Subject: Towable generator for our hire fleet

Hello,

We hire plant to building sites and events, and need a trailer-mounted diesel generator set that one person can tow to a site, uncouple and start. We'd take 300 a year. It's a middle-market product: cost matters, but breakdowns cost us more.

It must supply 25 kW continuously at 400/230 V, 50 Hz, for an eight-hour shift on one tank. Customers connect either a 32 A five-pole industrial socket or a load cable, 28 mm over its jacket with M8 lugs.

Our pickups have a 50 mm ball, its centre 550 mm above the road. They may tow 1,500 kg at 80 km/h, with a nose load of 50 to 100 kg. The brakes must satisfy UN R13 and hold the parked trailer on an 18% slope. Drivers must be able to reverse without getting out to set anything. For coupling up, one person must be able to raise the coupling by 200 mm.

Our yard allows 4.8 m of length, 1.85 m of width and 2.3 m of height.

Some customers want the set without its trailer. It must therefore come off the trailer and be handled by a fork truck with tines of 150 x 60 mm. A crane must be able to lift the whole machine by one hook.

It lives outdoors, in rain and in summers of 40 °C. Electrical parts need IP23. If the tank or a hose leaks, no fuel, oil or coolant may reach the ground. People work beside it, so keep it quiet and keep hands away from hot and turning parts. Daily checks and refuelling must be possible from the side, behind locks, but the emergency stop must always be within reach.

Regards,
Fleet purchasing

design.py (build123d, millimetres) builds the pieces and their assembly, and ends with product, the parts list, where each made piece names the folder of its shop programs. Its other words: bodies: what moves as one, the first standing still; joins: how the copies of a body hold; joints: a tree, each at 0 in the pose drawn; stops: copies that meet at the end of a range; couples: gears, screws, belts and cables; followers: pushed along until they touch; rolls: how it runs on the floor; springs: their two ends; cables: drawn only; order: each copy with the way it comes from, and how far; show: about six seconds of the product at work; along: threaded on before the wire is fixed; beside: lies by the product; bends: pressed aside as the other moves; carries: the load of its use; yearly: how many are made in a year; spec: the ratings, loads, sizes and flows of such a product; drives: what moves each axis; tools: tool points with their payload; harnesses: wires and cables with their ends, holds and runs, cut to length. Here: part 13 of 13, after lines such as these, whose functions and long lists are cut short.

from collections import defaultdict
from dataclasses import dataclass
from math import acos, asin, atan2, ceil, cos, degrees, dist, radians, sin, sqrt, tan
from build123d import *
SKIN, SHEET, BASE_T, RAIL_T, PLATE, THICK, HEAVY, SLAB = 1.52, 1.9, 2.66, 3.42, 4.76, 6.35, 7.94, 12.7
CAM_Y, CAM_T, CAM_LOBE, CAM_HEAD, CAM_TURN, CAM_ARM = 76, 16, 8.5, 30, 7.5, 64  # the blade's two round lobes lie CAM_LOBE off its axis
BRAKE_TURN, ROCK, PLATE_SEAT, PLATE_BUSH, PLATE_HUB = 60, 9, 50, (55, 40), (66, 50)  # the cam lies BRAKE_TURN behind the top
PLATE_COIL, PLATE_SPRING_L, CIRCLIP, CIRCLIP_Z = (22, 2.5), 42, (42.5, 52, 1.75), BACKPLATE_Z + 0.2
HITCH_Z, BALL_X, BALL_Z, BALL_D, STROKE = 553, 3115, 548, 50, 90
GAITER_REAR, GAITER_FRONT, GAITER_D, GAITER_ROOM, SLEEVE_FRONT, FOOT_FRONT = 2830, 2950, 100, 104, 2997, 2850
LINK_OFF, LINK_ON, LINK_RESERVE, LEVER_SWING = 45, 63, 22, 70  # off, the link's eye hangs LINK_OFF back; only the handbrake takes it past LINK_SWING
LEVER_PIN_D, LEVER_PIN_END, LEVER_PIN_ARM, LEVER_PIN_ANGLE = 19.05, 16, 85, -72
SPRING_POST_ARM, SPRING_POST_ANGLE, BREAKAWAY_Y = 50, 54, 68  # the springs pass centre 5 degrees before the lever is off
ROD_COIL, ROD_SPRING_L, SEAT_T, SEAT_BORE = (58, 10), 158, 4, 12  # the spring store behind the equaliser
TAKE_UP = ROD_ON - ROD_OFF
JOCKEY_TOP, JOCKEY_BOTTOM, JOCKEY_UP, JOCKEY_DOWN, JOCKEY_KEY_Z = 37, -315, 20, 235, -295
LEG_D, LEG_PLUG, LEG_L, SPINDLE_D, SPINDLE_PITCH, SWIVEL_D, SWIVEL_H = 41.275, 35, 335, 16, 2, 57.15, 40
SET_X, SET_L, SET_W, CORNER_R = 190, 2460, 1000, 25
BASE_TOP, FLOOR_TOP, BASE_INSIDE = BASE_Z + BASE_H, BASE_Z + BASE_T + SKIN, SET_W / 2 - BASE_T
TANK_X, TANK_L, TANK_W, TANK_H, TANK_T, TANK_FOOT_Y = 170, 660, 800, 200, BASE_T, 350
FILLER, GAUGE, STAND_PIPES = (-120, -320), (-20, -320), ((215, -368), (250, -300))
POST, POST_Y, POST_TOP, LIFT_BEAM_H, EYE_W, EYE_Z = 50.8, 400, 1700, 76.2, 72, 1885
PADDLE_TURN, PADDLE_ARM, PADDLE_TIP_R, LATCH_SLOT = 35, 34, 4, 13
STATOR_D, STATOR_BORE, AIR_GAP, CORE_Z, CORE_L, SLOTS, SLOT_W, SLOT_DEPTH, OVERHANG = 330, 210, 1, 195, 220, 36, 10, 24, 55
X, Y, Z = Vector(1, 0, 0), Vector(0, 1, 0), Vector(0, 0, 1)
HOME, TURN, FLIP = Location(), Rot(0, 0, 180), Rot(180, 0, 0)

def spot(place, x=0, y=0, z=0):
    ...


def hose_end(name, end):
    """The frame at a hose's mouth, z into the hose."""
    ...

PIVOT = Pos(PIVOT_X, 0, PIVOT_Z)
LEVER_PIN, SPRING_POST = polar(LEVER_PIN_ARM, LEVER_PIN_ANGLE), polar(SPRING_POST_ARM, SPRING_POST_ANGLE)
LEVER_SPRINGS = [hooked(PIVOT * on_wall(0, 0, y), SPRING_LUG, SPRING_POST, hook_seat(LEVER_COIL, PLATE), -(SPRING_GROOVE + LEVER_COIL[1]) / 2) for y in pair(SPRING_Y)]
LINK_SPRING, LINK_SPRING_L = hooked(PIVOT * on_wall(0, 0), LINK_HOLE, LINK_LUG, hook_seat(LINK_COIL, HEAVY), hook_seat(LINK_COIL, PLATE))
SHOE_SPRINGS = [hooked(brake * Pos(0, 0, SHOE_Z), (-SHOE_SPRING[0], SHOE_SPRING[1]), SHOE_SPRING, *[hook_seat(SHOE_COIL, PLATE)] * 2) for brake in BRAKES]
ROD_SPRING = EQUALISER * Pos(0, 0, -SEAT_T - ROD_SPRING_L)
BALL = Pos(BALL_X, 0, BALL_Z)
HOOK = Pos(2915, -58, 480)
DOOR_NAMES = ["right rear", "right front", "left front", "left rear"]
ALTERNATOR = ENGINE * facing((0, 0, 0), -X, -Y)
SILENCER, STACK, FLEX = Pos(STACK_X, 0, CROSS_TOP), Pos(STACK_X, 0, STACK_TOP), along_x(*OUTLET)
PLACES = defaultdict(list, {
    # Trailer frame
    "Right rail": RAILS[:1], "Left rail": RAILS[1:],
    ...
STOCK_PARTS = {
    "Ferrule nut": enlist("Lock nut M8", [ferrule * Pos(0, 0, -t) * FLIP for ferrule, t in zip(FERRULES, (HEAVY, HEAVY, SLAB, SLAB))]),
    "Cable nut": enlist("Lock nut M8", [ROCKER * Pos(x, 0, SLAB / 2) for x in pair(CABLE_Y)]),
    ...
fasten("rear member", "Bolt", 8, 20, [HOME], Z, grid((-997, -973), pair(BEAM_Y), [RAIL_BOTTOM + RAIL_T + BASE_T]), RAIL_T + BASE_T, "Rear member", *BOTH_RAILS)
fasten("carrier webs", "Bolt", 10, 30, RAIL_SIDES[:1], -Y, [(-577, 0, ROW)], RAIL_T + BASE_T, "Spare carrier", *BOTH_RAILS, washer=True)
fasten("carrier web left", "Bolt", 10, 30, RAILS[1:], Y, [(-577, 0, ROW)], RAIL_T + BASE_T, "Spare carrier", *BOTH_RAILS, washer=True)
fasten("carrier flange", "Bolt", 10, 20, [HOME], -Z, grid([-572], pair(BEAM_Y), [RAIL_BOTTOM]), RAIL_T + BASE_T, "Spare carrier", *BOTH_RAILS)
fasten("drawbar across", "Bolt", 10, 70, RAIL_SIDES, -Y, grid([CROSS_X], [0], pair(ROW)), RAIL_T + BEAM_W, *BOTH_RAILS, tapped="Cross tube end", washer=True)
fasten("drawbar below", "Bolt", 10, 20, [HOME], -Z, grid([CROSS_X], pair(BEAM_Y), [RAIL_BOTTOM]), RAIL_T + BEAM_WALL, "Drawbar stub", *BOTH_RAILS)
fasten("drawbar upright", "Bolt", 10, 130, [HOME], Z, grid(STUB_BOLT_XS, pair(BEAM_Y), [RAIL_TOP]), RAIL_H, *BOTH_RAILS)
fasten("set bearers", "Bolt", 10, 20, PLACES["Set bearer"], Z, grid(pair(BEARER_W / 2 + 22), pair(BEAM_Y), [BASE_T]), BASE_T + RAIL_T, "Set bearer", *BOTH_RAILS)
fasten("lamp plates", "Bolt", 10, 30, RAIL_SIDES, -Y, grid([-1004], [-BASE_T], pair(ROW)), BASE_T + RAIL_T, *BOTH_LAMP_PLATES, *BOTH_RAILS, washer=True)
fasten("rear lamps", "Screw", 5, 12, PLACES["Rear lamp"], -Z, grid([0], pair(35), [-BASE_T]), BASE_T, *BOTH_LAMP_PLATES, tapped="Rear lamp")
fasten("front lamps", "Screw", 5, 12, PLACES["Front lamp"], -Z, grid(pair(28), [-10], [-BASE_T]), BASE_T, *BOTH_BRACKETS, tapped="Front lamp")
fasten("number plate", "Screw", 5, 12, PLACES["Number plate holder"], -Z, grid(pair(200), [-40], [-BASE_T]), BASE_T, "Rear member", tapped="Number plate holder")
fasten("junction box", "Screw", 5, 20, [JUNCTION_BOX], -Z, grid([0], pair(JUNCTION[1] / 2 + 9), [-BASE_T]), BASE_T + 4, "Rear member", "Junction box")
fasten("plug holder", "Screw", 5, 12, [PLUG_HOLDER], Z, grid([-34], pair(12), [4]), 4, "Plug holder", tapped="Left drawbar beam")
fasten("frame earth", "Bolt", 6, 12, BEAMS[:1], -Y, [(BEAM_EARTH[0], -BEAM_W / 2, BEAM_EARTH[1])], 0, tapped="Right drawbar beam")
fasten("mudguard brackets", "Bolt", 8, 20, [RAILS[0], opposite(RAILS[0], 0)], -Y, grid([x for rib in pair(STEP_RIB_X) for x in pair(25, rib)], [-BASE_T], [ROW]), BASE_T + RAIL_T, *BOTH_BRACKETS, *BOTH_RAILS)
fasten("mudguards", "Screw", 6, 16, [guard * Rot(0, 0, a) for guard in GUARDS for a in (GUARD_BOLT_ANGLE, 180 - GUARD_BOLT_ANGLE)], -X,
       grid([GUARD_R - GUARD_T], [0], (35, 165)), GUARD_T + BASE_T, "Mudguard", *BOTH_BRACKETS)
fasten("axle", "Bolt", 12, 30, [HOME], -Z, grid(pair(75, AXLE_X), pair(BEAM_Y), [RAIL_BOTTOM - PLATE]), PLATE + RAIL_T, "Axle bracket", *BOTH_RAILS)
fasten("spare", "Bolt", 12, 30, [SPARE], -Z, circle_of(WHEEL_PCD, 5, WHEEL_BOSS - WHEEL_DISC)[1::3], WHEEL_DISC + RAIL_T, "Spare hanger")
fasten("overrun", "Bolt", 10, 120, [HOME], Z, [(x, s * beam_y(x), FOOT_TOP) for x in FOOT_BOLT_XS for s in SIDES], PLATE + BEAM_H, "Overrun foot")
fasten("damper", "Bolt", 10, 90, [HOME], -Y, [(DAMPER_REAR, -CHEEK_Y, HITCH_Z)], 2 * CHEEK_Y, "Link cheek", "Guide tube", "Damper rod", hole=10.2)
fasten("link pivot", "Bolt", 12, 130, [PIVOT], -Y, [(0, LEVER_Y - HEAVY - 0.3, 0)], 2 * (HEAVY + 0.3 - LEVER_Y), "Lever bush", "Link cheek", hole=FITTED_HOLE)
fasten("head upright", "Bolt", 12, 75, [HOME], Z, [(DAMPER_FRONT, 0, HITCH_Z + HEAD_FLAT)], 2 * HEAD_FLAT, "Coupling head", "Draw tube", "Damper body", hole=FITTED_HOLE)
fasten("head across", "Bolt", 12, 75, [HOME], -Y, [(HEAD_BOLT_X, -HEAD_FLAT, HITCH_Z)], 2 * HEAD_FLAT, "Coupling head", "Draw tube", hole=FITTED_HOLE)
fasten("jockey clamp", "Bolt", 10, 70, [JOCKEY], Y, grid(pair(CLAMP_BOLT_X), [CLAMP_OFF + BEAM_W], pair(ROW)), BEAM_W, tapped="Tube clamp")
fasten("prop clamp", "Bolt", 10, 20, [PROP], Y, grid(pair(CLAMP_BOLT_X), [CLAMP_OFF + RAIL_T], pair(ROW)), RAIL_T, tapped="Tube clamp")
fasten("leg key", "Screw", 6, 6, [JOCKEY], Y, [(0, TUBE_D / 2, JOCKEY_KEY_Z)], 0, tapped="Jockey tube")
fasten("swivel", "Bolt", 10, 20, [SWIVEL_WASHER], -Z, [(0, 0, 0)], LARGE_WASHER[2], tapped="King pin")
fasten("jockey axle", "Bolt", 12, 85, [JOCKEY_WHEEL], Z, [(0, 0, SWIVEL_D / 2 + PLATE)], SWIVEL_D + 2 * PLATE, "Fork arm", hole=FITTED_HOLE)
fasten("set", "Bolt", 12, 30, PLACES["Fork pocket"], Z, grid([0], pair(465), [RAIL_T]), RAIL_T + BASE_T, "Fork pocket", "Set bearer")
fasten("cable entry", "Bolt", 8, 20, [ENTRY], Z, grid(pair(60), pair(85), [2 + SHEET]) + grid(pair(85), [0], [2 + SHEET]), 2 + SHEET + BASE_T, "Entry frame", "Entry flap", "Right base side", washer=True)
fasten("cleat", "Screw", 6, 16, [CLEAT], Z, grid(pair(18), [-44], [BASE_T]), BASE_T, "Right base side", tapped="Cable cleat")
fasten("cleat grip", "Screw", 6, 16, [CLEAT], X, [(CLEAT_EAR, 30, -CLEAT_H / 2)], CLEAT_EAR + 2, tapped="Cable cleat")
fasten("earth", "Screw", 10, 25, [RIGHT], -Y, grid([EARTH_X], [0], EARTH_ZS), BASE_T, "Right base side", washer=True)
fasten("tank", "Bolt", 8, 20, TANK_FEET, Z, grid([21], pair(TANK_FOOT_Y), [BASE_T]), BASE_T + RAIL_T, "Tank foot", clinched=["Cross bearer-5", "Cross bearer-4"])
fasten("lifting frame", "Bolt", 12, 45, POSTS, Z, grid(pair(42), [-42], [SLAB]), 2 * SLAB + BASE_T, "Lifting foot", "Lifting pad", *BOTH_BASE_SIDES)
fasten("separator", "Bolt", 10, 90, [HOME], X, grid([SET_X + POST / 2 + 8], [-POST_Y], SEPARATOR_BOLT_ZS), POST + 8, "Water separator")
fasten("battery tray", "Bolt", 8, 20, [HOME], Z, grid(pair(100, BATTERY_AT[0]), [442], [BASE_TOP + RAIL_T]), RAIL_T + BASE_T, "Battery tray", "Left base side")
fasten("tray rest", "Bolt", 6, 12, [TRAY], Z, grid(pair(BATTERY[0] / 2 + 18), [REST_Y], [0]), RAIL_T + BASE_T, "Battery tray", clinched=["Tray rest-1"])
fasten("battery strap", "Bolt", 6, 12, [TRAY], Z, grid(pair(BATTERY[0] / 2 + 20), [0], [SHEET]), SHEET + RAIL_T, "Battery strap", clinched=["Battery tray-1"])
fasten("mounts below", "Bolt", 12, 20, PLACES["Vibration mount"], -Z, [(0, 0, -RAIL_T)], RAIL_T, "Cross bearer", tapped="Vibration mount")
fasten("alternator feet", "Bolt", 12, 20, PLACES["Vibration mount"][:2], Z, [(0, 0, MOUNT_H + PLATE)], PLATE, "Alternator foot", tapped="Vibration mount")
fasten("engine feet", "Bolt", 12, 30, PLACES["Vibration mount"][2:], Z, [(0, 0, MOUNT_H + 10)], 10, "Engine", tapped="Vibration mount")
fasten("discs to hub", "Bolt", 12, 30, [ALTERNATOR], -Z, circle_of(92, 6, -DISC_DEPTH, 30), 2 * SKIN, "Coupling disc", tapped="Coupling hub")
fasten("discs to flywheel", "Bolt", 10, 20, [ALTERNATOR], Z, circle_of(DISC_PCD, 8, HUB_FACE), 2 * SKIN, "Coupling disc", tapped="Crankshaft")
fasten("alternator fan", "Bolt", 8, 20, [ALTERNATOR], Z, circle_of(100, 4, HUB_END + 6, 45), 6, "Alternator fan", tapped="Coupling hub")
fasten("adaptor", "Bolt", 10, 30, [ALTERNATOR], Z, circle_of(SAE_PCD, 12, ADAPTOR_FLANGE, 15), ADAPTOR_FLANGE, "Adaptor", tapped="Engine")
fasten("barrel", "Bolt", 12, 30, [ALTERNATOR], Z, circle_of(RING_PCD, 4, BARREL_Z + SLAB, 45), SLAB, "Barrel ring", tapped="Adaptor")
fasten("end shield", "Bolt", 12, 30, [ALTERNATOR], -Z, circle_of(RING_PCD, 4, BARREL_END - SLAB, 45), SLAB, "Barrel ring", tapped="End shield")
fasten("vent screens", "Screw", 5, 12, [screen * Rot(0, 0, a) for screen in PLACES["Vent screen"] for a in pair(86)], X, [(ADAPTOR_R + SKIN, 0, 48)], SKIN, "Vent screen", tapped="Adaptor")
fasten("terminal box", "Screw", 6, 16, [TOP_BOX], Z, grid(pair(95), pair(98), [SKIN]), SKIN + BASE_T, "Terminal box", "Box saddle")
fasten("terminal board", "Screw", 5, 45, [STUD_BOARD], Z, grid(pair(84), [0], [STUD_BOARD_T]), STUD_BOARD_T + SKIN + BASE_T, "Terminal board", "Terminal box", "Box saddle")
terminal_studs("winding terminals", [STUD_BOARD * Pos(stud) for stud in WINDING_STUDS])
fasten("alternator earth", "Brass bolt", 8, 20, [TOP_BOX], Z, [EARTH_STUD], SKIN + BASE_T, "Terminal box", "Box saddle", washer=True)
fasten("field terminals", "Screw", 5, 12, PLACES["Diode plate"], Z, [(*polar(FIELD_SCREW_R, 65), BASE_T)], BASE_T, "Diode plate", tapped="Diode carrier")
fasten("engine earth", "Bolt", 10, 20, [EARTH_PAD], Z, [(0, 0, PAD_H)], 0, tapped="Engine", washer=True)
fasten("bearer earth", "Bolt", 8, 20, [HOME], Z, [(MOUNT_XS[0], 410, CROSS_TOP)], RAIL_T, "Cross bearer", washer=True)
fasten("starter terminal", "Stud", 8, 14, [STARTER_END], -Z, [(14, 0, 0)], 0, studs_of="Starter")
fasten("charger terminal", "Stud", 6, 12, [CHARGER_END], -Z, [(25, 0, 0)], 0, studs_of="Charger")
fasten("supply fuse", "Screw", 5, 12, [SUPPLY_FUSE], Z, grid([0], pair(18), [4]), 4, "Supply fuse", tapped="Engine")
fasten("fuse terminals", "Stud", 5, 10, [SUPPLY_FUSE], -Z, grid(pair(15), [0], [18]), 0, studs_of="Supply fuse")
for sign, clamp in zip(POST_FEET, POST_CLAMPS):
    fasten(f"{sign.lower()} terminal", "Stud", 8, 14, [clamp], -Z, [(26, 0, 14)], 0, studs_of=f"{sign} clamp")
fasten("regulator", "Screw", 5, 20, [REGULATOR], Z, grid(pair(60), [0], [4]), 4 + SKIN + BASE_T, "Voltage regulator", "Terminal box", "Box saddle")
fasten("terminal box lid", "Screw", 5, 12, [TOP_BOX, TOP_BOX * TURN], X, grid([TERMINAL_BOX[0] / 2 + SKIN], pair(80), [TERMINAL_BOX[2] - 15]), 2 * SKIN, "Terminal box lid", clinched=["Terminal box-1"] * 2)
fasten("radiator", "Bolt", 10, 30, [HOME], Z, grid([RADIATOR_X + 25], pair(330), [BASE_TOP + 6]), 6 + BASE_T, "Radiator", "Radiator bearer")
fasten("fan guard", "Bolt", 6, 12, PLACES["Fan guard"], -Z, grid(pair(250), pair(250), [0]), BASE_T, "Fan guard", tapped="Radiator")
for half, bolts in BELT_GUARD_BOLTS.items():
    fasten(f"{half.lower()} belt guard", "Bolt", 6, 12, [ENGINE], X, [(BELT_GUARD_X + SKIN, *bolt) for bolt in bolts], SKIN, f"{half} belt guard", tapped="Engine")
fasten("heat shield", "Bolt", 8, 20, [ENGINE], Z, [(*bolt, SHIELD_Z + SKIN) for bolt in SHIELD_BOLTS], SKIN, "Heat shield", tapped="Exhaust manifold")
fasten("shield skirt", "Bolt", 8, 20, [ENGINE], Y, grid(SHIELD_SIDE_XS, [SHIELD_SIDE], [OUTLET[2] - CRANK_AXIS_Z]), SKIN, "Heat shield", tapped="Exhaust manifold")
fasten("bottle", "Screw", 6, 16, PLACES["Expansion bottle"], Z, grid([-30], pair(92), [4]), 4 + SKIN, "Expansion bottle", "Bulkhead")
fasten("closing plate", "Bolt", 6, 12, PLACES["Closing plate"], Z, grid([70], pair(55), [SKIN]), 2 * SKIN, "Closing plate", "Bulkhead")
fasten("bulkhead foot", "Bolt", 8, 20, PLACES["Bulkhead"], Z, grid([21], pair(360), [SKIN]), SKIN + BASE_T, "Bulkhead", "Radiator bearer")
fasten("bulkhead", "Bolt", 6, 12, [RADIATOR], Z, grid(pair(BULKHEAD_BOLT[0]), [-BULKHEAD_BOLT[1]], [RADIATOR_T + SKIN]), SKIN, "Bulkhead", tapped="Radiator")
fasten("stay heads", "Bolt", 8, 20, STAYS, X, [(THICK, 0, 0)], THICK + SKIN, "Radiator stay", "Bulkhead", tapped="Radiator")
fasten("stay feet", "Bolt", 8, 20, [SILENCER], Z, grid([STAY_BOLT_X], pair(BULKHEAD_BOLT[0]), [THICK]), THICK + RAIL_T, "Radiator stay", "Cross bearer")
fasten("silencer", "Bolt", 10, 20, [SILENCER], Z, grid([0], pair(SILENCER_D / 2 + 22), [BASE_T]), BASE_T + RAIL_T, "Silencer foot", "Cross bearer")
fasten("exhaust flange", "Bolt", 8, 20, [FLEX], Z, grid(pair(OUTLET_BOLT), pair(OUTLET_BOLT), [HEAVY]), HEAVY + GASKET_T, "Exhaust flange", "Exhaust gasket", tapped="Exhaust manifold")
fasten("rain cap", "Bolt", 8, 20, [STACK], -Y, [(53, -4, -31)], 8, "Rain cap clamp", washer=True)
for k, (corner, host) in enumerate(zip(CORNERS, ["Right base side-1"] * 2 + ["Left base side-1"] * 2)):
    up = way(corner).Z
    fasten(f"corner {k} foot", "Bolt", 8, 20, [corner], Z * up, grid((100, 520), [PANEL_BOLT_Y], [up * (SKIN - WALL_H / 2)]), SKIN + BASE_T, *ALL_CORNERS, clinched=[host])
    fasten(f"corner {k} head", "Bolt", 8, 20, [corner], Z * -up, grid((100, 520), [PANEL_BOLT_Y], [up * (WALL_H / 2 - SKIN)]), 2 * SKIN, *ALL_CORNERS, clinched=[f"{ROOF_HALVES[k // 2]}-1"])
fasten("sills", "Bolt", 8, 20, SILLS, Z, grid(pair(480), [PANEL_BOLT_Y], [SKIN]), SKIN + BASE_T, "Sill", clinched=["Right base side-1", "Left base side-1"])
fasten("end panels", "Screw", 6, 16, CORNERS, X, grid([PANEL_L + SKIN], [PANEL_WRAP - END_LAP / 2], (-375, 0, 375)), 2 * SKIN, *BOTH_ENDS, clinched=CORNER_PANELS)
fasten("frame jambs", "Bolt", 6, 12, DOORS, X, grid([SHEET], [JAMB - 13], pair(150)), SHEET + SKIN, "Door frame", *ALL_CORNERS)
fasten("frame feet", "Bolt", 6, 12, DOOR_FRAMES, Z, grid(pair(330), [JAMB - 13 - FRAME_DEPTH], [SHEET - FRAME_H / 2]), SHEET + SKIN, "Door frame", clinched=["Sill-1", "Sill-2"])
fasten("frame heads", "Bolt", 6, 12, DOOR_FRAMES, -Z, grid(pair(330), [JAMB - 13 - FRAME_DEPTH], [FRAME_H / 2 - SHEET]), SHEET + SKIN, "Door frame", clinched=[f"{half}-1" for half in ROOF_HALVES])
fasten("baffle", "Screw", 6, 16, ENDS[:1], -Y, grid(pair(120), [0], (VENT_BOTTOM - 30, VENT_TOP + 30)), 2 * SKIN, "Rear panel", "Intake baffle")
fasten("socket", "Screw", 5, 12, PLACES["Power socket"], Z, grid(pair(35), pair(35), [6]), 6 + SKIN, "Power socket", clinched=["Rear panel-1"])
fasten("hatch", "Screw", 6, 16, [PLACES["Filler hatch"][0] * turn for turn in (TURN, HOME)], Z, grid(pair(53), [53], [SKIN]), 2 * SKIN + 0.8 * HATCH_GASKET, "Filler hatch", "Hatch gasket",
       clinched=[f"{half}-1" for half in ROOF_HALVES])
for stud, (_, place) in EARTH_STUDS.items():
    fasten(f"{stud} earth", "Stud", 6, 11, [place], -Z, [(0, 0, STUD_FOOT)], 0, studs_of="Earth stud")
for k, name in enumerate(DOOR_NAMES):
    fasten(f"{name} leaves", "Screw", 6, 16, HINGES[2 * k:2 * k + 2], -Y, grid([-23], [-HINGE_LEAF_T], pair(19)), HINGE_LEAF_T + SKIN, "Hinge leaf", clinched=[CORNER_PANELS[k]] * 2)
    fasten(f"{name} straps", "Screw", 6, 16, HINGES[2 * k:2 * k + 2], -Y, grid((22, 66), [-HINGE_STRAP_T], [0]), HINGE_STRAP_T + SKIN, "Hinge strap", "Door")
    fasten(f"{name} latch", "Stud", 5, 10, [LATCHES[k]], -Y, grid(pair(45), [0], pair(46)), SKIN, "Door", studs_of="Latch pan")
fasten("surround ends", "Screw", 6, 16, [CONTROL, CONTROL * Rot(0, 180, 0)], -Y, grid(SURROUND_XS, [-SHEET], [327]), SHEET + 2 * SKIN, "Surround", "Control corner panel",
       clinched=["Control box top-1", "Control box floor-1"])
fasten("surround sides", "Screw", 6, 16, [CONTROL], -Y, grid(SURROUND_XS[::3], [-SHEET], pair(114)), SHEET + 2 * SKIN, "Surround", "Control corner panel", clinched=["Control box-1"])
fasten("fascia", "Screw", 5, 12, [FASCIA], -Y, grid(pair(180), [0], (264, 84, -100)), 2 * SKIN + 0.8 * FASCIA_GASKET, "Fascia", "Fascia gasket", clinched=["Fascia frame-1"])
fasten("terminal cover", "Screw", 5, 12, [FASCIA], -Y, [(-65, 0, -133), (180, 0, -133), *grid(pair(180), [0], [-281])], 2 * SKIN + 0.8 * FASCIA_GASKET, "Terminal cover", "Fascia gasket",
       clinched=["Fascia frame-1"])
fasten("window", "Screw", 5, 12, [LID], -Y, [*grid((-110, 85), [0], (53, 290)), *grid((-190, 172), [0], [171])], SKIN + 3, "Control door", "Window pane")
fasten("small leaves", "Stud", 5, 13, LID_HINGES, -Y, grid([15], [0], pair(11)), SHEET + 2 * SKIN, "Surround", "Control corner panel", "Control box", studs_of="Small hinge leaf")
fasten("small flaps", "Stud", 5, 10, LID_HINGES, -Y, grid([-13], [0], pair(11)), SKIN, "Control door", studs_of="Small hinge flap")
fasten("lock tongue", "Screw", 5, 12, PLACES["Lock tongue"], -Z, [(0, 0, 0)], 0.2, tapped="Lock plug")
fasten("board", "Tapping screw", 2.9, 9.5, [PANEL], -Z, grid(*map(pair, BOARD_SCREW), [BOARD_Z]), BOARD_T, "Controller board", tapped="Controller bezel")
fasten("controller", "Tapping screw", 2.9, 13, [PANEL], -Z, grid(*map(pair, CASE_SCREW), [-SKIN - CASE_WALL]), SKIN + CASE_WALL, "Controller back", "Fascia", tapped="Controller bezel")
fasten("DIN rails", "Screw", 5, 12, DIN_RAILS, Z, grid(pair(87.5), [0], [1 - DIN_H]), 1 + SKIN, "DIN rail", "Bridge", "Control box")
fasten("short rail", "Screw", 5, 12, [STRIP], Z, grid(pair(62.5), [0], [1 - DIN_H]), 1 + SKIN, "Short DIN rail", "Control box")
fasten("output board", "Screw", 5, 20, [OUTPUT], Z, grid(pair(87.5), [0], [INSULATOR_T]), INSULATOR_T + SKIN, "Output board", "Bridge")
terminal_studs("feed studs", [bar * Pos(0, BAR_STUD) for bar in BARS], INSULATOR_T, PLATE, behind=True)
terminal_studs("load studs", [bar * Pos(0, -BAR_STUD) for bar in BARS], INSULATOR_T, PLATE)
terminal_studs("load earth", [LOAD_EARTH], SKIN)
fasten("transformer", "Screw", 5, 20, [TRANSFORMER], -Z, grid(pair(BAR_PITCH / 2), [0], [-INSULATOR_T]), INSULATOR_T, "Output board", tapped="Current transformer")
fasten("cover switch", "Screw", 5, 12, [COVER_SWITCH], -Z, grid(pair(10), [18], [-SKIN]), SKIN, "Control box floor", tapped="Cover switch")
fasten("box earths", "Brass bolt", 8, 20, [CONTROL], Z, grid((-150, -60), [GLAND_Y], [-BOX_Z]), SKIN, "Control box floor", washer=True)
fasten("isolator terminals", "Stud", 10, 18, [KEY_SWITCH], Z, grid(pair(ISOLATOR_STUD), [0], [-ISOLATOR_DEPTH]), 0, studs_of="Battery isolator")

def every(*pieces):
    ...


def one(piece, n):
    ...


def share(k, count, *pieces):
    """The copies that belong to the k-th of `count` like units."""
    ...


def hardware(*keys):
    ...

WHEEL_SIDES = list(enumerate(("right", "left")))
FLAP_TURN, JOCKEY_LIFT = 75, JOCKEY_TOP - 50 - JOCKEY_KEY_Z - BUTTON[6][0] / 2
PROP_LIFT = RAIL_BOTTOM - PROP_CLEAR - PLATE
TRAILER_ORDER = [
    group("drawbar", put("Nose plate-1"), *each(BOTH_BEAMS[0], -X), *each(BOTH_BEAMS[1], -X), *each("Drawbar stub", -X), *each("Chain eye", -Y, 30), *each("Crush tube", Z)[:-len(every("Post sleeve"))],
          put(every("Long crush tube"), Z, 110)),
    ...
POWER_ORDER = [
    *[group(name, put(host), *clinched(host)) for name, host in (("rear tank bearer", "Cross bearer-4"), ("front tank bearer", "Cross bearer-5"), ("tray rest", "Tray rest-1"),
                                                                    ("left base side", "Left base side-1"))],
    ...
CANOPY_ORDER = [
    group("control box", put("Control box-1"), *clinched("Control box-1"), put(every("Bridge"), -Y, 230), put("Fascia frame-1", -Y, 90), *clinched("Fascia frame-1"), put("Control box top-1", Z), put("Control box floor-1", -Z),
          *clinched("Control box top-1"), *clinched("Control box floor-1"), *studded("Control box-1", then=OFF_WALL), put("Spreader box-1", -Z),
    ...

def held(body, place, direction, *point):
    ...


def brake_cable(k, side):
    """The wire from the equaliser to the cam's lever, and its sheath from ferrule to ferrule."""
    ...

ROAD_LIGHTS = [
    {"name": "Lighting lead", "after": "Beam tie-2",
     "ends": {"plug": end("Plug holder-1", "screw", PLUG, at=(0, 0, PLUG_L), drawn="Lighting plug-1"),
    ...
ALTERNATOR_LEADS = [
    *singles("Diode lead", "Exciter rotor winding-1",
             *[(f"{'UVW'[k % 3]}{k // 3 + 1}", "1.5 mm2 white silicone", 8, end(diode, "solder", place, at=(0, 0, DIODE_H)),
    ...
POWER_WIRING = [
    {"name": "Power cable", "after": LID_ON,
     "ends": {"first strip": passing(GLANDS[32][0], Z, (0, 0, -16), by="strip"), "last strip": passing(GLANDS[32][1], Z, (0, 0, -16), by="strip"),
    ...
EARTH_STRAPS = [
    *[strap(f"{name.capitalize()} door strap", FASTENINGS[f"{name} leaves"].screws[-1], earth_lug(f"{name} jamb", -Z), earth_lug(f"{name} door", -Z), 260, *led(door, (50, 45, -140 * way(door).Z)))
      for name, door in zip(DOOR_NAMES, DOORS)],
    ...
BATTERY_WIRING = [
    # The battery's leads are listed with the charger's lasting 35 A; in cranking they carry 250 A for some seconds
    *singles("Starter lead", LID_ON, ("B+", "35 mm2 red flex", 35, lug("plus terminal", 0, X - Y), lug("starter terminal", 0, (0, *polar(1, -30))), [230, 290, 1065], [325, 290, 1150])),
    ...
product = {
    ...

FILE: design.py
    "stops": [{"joint": name, "at": at, "between": [moving, fixed]} for name, at, moving, fixed in (
        *[("handbrake", end, "Handbrake lever-1", "Overrun foot-1") for end in (-LINK_RESERVE, LEVER_SWING)],
        ("overrun", 0, "Push collar-1", "Guide bush-1"), ("overrun", STROKE, "Coupling head-1", "Guide bush-2"),
        *[(f"{side} backplate", end, f"Backplate-{k + 1}", f"Plate stop-{k + 1}") for k, side in WHEEL_SIDES for end in (0, ROCK)],
        ("jockey tube", 0, "Tube cap-1", "Tube clamp-1"), ("jockey tube", JOCKEY_LIFT, *hardware("leg key"), "Tube clamp-1"),
        *[("jockey leg", end, "Jockey leg-1", *hardware("leg key")) for end in (-JOCKEY_UP, JOCKEY_DOWN)],
        ("prop", PROP_LIFT, "Prop foot-1", "Left rail-1"))],
    "couples": [
        {"follows": "fan", "drive": "rotor", "between": ["Cooling fan-1", "Crankshaft-1"], "belt": "Fan belt-1"},
        {"follows": "charger", "drive": "rotor", "between": ["Charger pulley-1", "Crankshaft-1"], "belt": "Fan belt-1"},
        {"follows": "jockey leg", "drive": "jockey crank", "ratio": SPINDLE_PITCH / 360, "between": ["Jockey nut-1", "Jockey spindle-1"]},
        *[{"follows": f"{side} cam", "drive": "equaliser", "ratio": -CAM_TURN / TAKE_UP, "cable": True} for k, side in WHEEL_SIDES],
    ],
    "followers": [{"joint": "brake link", "between": ["Brake link-1", "Lever pin-1", "Push collar-1"], "toward": 1},
                  {"joint": "brake rod", "between": ["Clevis pin-1", "Brake link-1"], "toward": -1},
                  {"joint": "equaliser", "between": ["Equaliser-1", one("Rod washer", 1)], "toward": 1},
                  *[{"joint": f"shoe {k + 1}", "between": [f"Shoe tip-{k + 1}", f"Brake cam-{k // 2 + 1}"], "toward": 1} for k in range(4)],
                  *[{"joint": f"{name} bolt", "between": share(k, 4, "Latch bolt", "Latch paddle"), "toward": -1} for k, name in enumerate(DOOR_NAMES)]],
    "bends": [[cord, bar] for cord in every("Rubber cord") for bar in every("Torsion bar")],
    "springs": [
        *[{"copy": f"Handbrake spring-{k + 1}", "from": ["frame", list(place.position)], "to": ["handbrake", list(spot(place, z=length))]} for k, (place, length) in enumerate(LEVER_SPRINGS)],
        {"copy": "Rod spring-1", "from": ["brake rod", list(ROD_SPRING.position)], "to": ["equaliser", list(spot(ROD_SPRING, z=ROD_SPRING_L))]},
        *[{"copy": f"Plate spring-{k + 1}", "from": [f"{side} arm", list(place.position)], "to": [f"{side} backplate", list(spot(place, z=PLATE_SPRING_L))]}
          for (k, side), place in zip(WHEEL_SIDES, PLACES["Plate spring"])],
        {"copy": "Link spring-1", "from": ["brake link", list(LINK_SPRING.position)], "to": ["frame", list(spot(LINK_SPRING, z=LINK_SPRING_L))]},
        {"copy": "Gaiter-1", "from": ["frame", [GAITER_REAR, 0, HITCH_Z]], "to": ["overrun", [GAITER_FRONT, 0, HITCH_Z]]},
        *[{"copy": f"Shoe spring-{k + 1}", "from": [f"shoe {2 * k + 2}", list(place.position)], "to": [f"shoe {2 * k + 1}", list(spot(place, z=length))]}
          for k, (place, length) in enumerate(SHOE_SPRINGS)],
    ],
    # Supplies and loads
    #   400/230 V, 54 A from the stator, its star point earthed: terminal board, 5 x 16 mm2, main breaker, residual current device, current transformer, output bars;
    #   from these the socket breaker, 5 x 10 mm2 and the socket. The controller measures the lines behind its sensing fuses.
    #   Field, 50 V, 2.7 A from the voltage regulator (fed by the stator): 2 x 1 mm2 to the exciter coils; exciter rotor, six diodes, 2 x 2.5 mm2 to the field coils.
    #   12 V, 250 A from the battery: 35 mm2 to the starter, and back from the block through the isolator; the charger returns 35 A through 10 mm2.
    #   12 V, 20 A from the supply fuse: 4 mm2 to the start, fuel and preheat relays and on to the engine.
    #   12 V, 5 A from the control fuse: controller, lamps, and through the stop switch and the terminal cover's switch the relays' coils; senders and speed pickup in 0.75 mm2.
    #   12 V, 5 A from the towing vehicle: 7 x 1 mm2 along the left beam and rail to the junction box; from it 4 x 1 mm2 to the rear lamps,
    #   3 x 0.75 mm2 to the number plate's lamp and the fog lamp, and 2 x 0.75 mm2 to the two front position lamps.
    #   Earth: 16 mm2 from the star point to the control box and on to the base's earth bolt; 6 mm2 straps to the door frames, all five doors, the fascia, the terminal cover and the rear panel.
    "cables": [
        *[cable for k, side in WHEEL_SIDES for cable in brake_cable(k, side)],
        # The breakaway cable is looped round the lever's pin. It lies stowed over the hitch; on the road it runs forward under the drawbar
        {"d": 3, "finish": "#b0483f plastic", "through": [held("handbrake", PIVOT, -X, LEVER_PIN[0] - LEVER_PIN_END / 2, -BREAKAWAY_Y, LEVER_PIN[1]), held("frame", HOME, Z, 2405, -45, 490),
                                                         held("frame", HOME, X, 2600, -72, 548), held("frame", HOME, X, 2750, -72, 578), held("frame", HOOK, -Z)]},
    ],
    "harnesses": ROAD_LIGHTS + ALTERNATOR_LEADS + POWER_WIRING + EARTH_STRAPS + BATTERY_WIRING,
    "rolls": {"along": [1, 0, 0], "wheels": [[f"{side} wheel", f"Tyre-{k + 1}"] for k, side in WHEEL_SIDES]},
    "carries": [{"on": ["Tank shell-1"], "newtons": 800}],  # 95 litres of diesel
    "beside": ["Wheel chock-1"],
    "drives": [{"joint": "rotor", "by": ["Engine-1", "Crankshaft-1"], "rated": 215, "peak": 240, "speed": 9000, "brake": False}],
    "tools": [{"on": "Rotor core-1", "at": list(spot(ALTERNATOR, z=CORE_Z + CORE_L / 2)), "payload_kg": 0}],
    "order": TRAILER_ORDER + POWER_ORDER + CANOPY_ORDER,
    "show": [
        {"move": {"lock": 90, "isolator": 90, "right rear paddle": PADDLE_TURN, "right front paddle": PADDLE_TURN}, "seconds": 0.4},
        {"move": {"control door": 80, "right rear door": 100, "right front door": 120}, "seconds": 1.2},
        {"move": {"rotor": 180, "rain flap": 60, "right rear paddle": 0, "right front paddle": 0}, "seconds": 0.8},
        {"move": {"rotor": 420, "breaker": 60}, "seconds": 0.4, "steady": True},
        {"move": {"rotor": 1620}, "seconds": 2, "steady": True},
        {"move": {"rotor": 1800, "rain flap": 0, "breaker": 0, "stop button": 5}, "seconds": 0.6},
        {"move": {"coupling": 35, "jockey crank": -720, "handbrake": LEVER_SWING, "right backplate": ROCK, "left backplate": ROCK}, "seconds": 1},
    ],

    "spec": {
        "size": [4282, None, 2030],
        "grams": 1150000,
        "volts": 400, "amps": 54, "hz": 50, "watts": 30000, "ka": 0.5, "watts_lost": 3700, "cooling": "IC01", "ip": "IP23",
        "hot": {"Engine-1": 95, "Exhaust manifold-1": 520, "Silencer shell-1": 330, "Tail pipe-1": 300},  # estimates at full load
        "work": [{"drive": "jockey crank", "by": "hand", "out": "jockey leg", "travel": JOCKEY_UP + JOCKEY_DOWN, "newtons": 1100}],
        "flows": [{"of": "exhaust gas", "bar": 0.07, "in": list(spot(FLEX, z=HEAVY / 2)), "out": list(spot(STACK, z=-20)), "bore": 50},
                  {"of": "water", "bar": 0.9, "in": list(spot(hose_end("Top hose", 0), z=2)), "out": list(spot(hose_end("Bottom hose", 0), z=2)), "bore": 2},
                  {"of": "diesel", "bar": 0.3, "in": [TANK_X + STAND_PIPES[0][0], STAND_PIPES[0][1], FLOOR_TOP + 40], "out": list(spot(hose_end("Feed hose", 1), z=2)), "bore": 5}],
        # The whole machine on its eye with a full tank, 1,500 kg towed at half a g, and a hand on the brake
        "loads": [{"on": "Lifting eye-1", "newtons": 12300, "way": [0, 0, 1], "at": [SET_X, 0, EYE_Z]}, {"on": "Coupling head-1", "newtons": 7400, "way": [1, 0, 0], "at": list(BALL.position)},
                  {"joint": "handbrake", "newtons": 400}, {"joint": "rotor", "newton_metres": 215}],
        "mates": [["Engine-1", "SAE housing 3"], ["Adaptor-1", "SAE adaptor 3"], ["Crankshaft-1", "SAE flywheel 11.5"], ["Coupling disc-1", "SAE disc 11.5"],
                  ["DIN rail-1", "DIN rail"], ["Main breaker-1", "DIN foot"], ["Power socket-1", "CEE 32 5 socket"], ["Battery-1", "battery post +"],
                  ["Fascia-1", "22 mm hole"], ["Control box-1", "gland hole M32"]],
    },
}
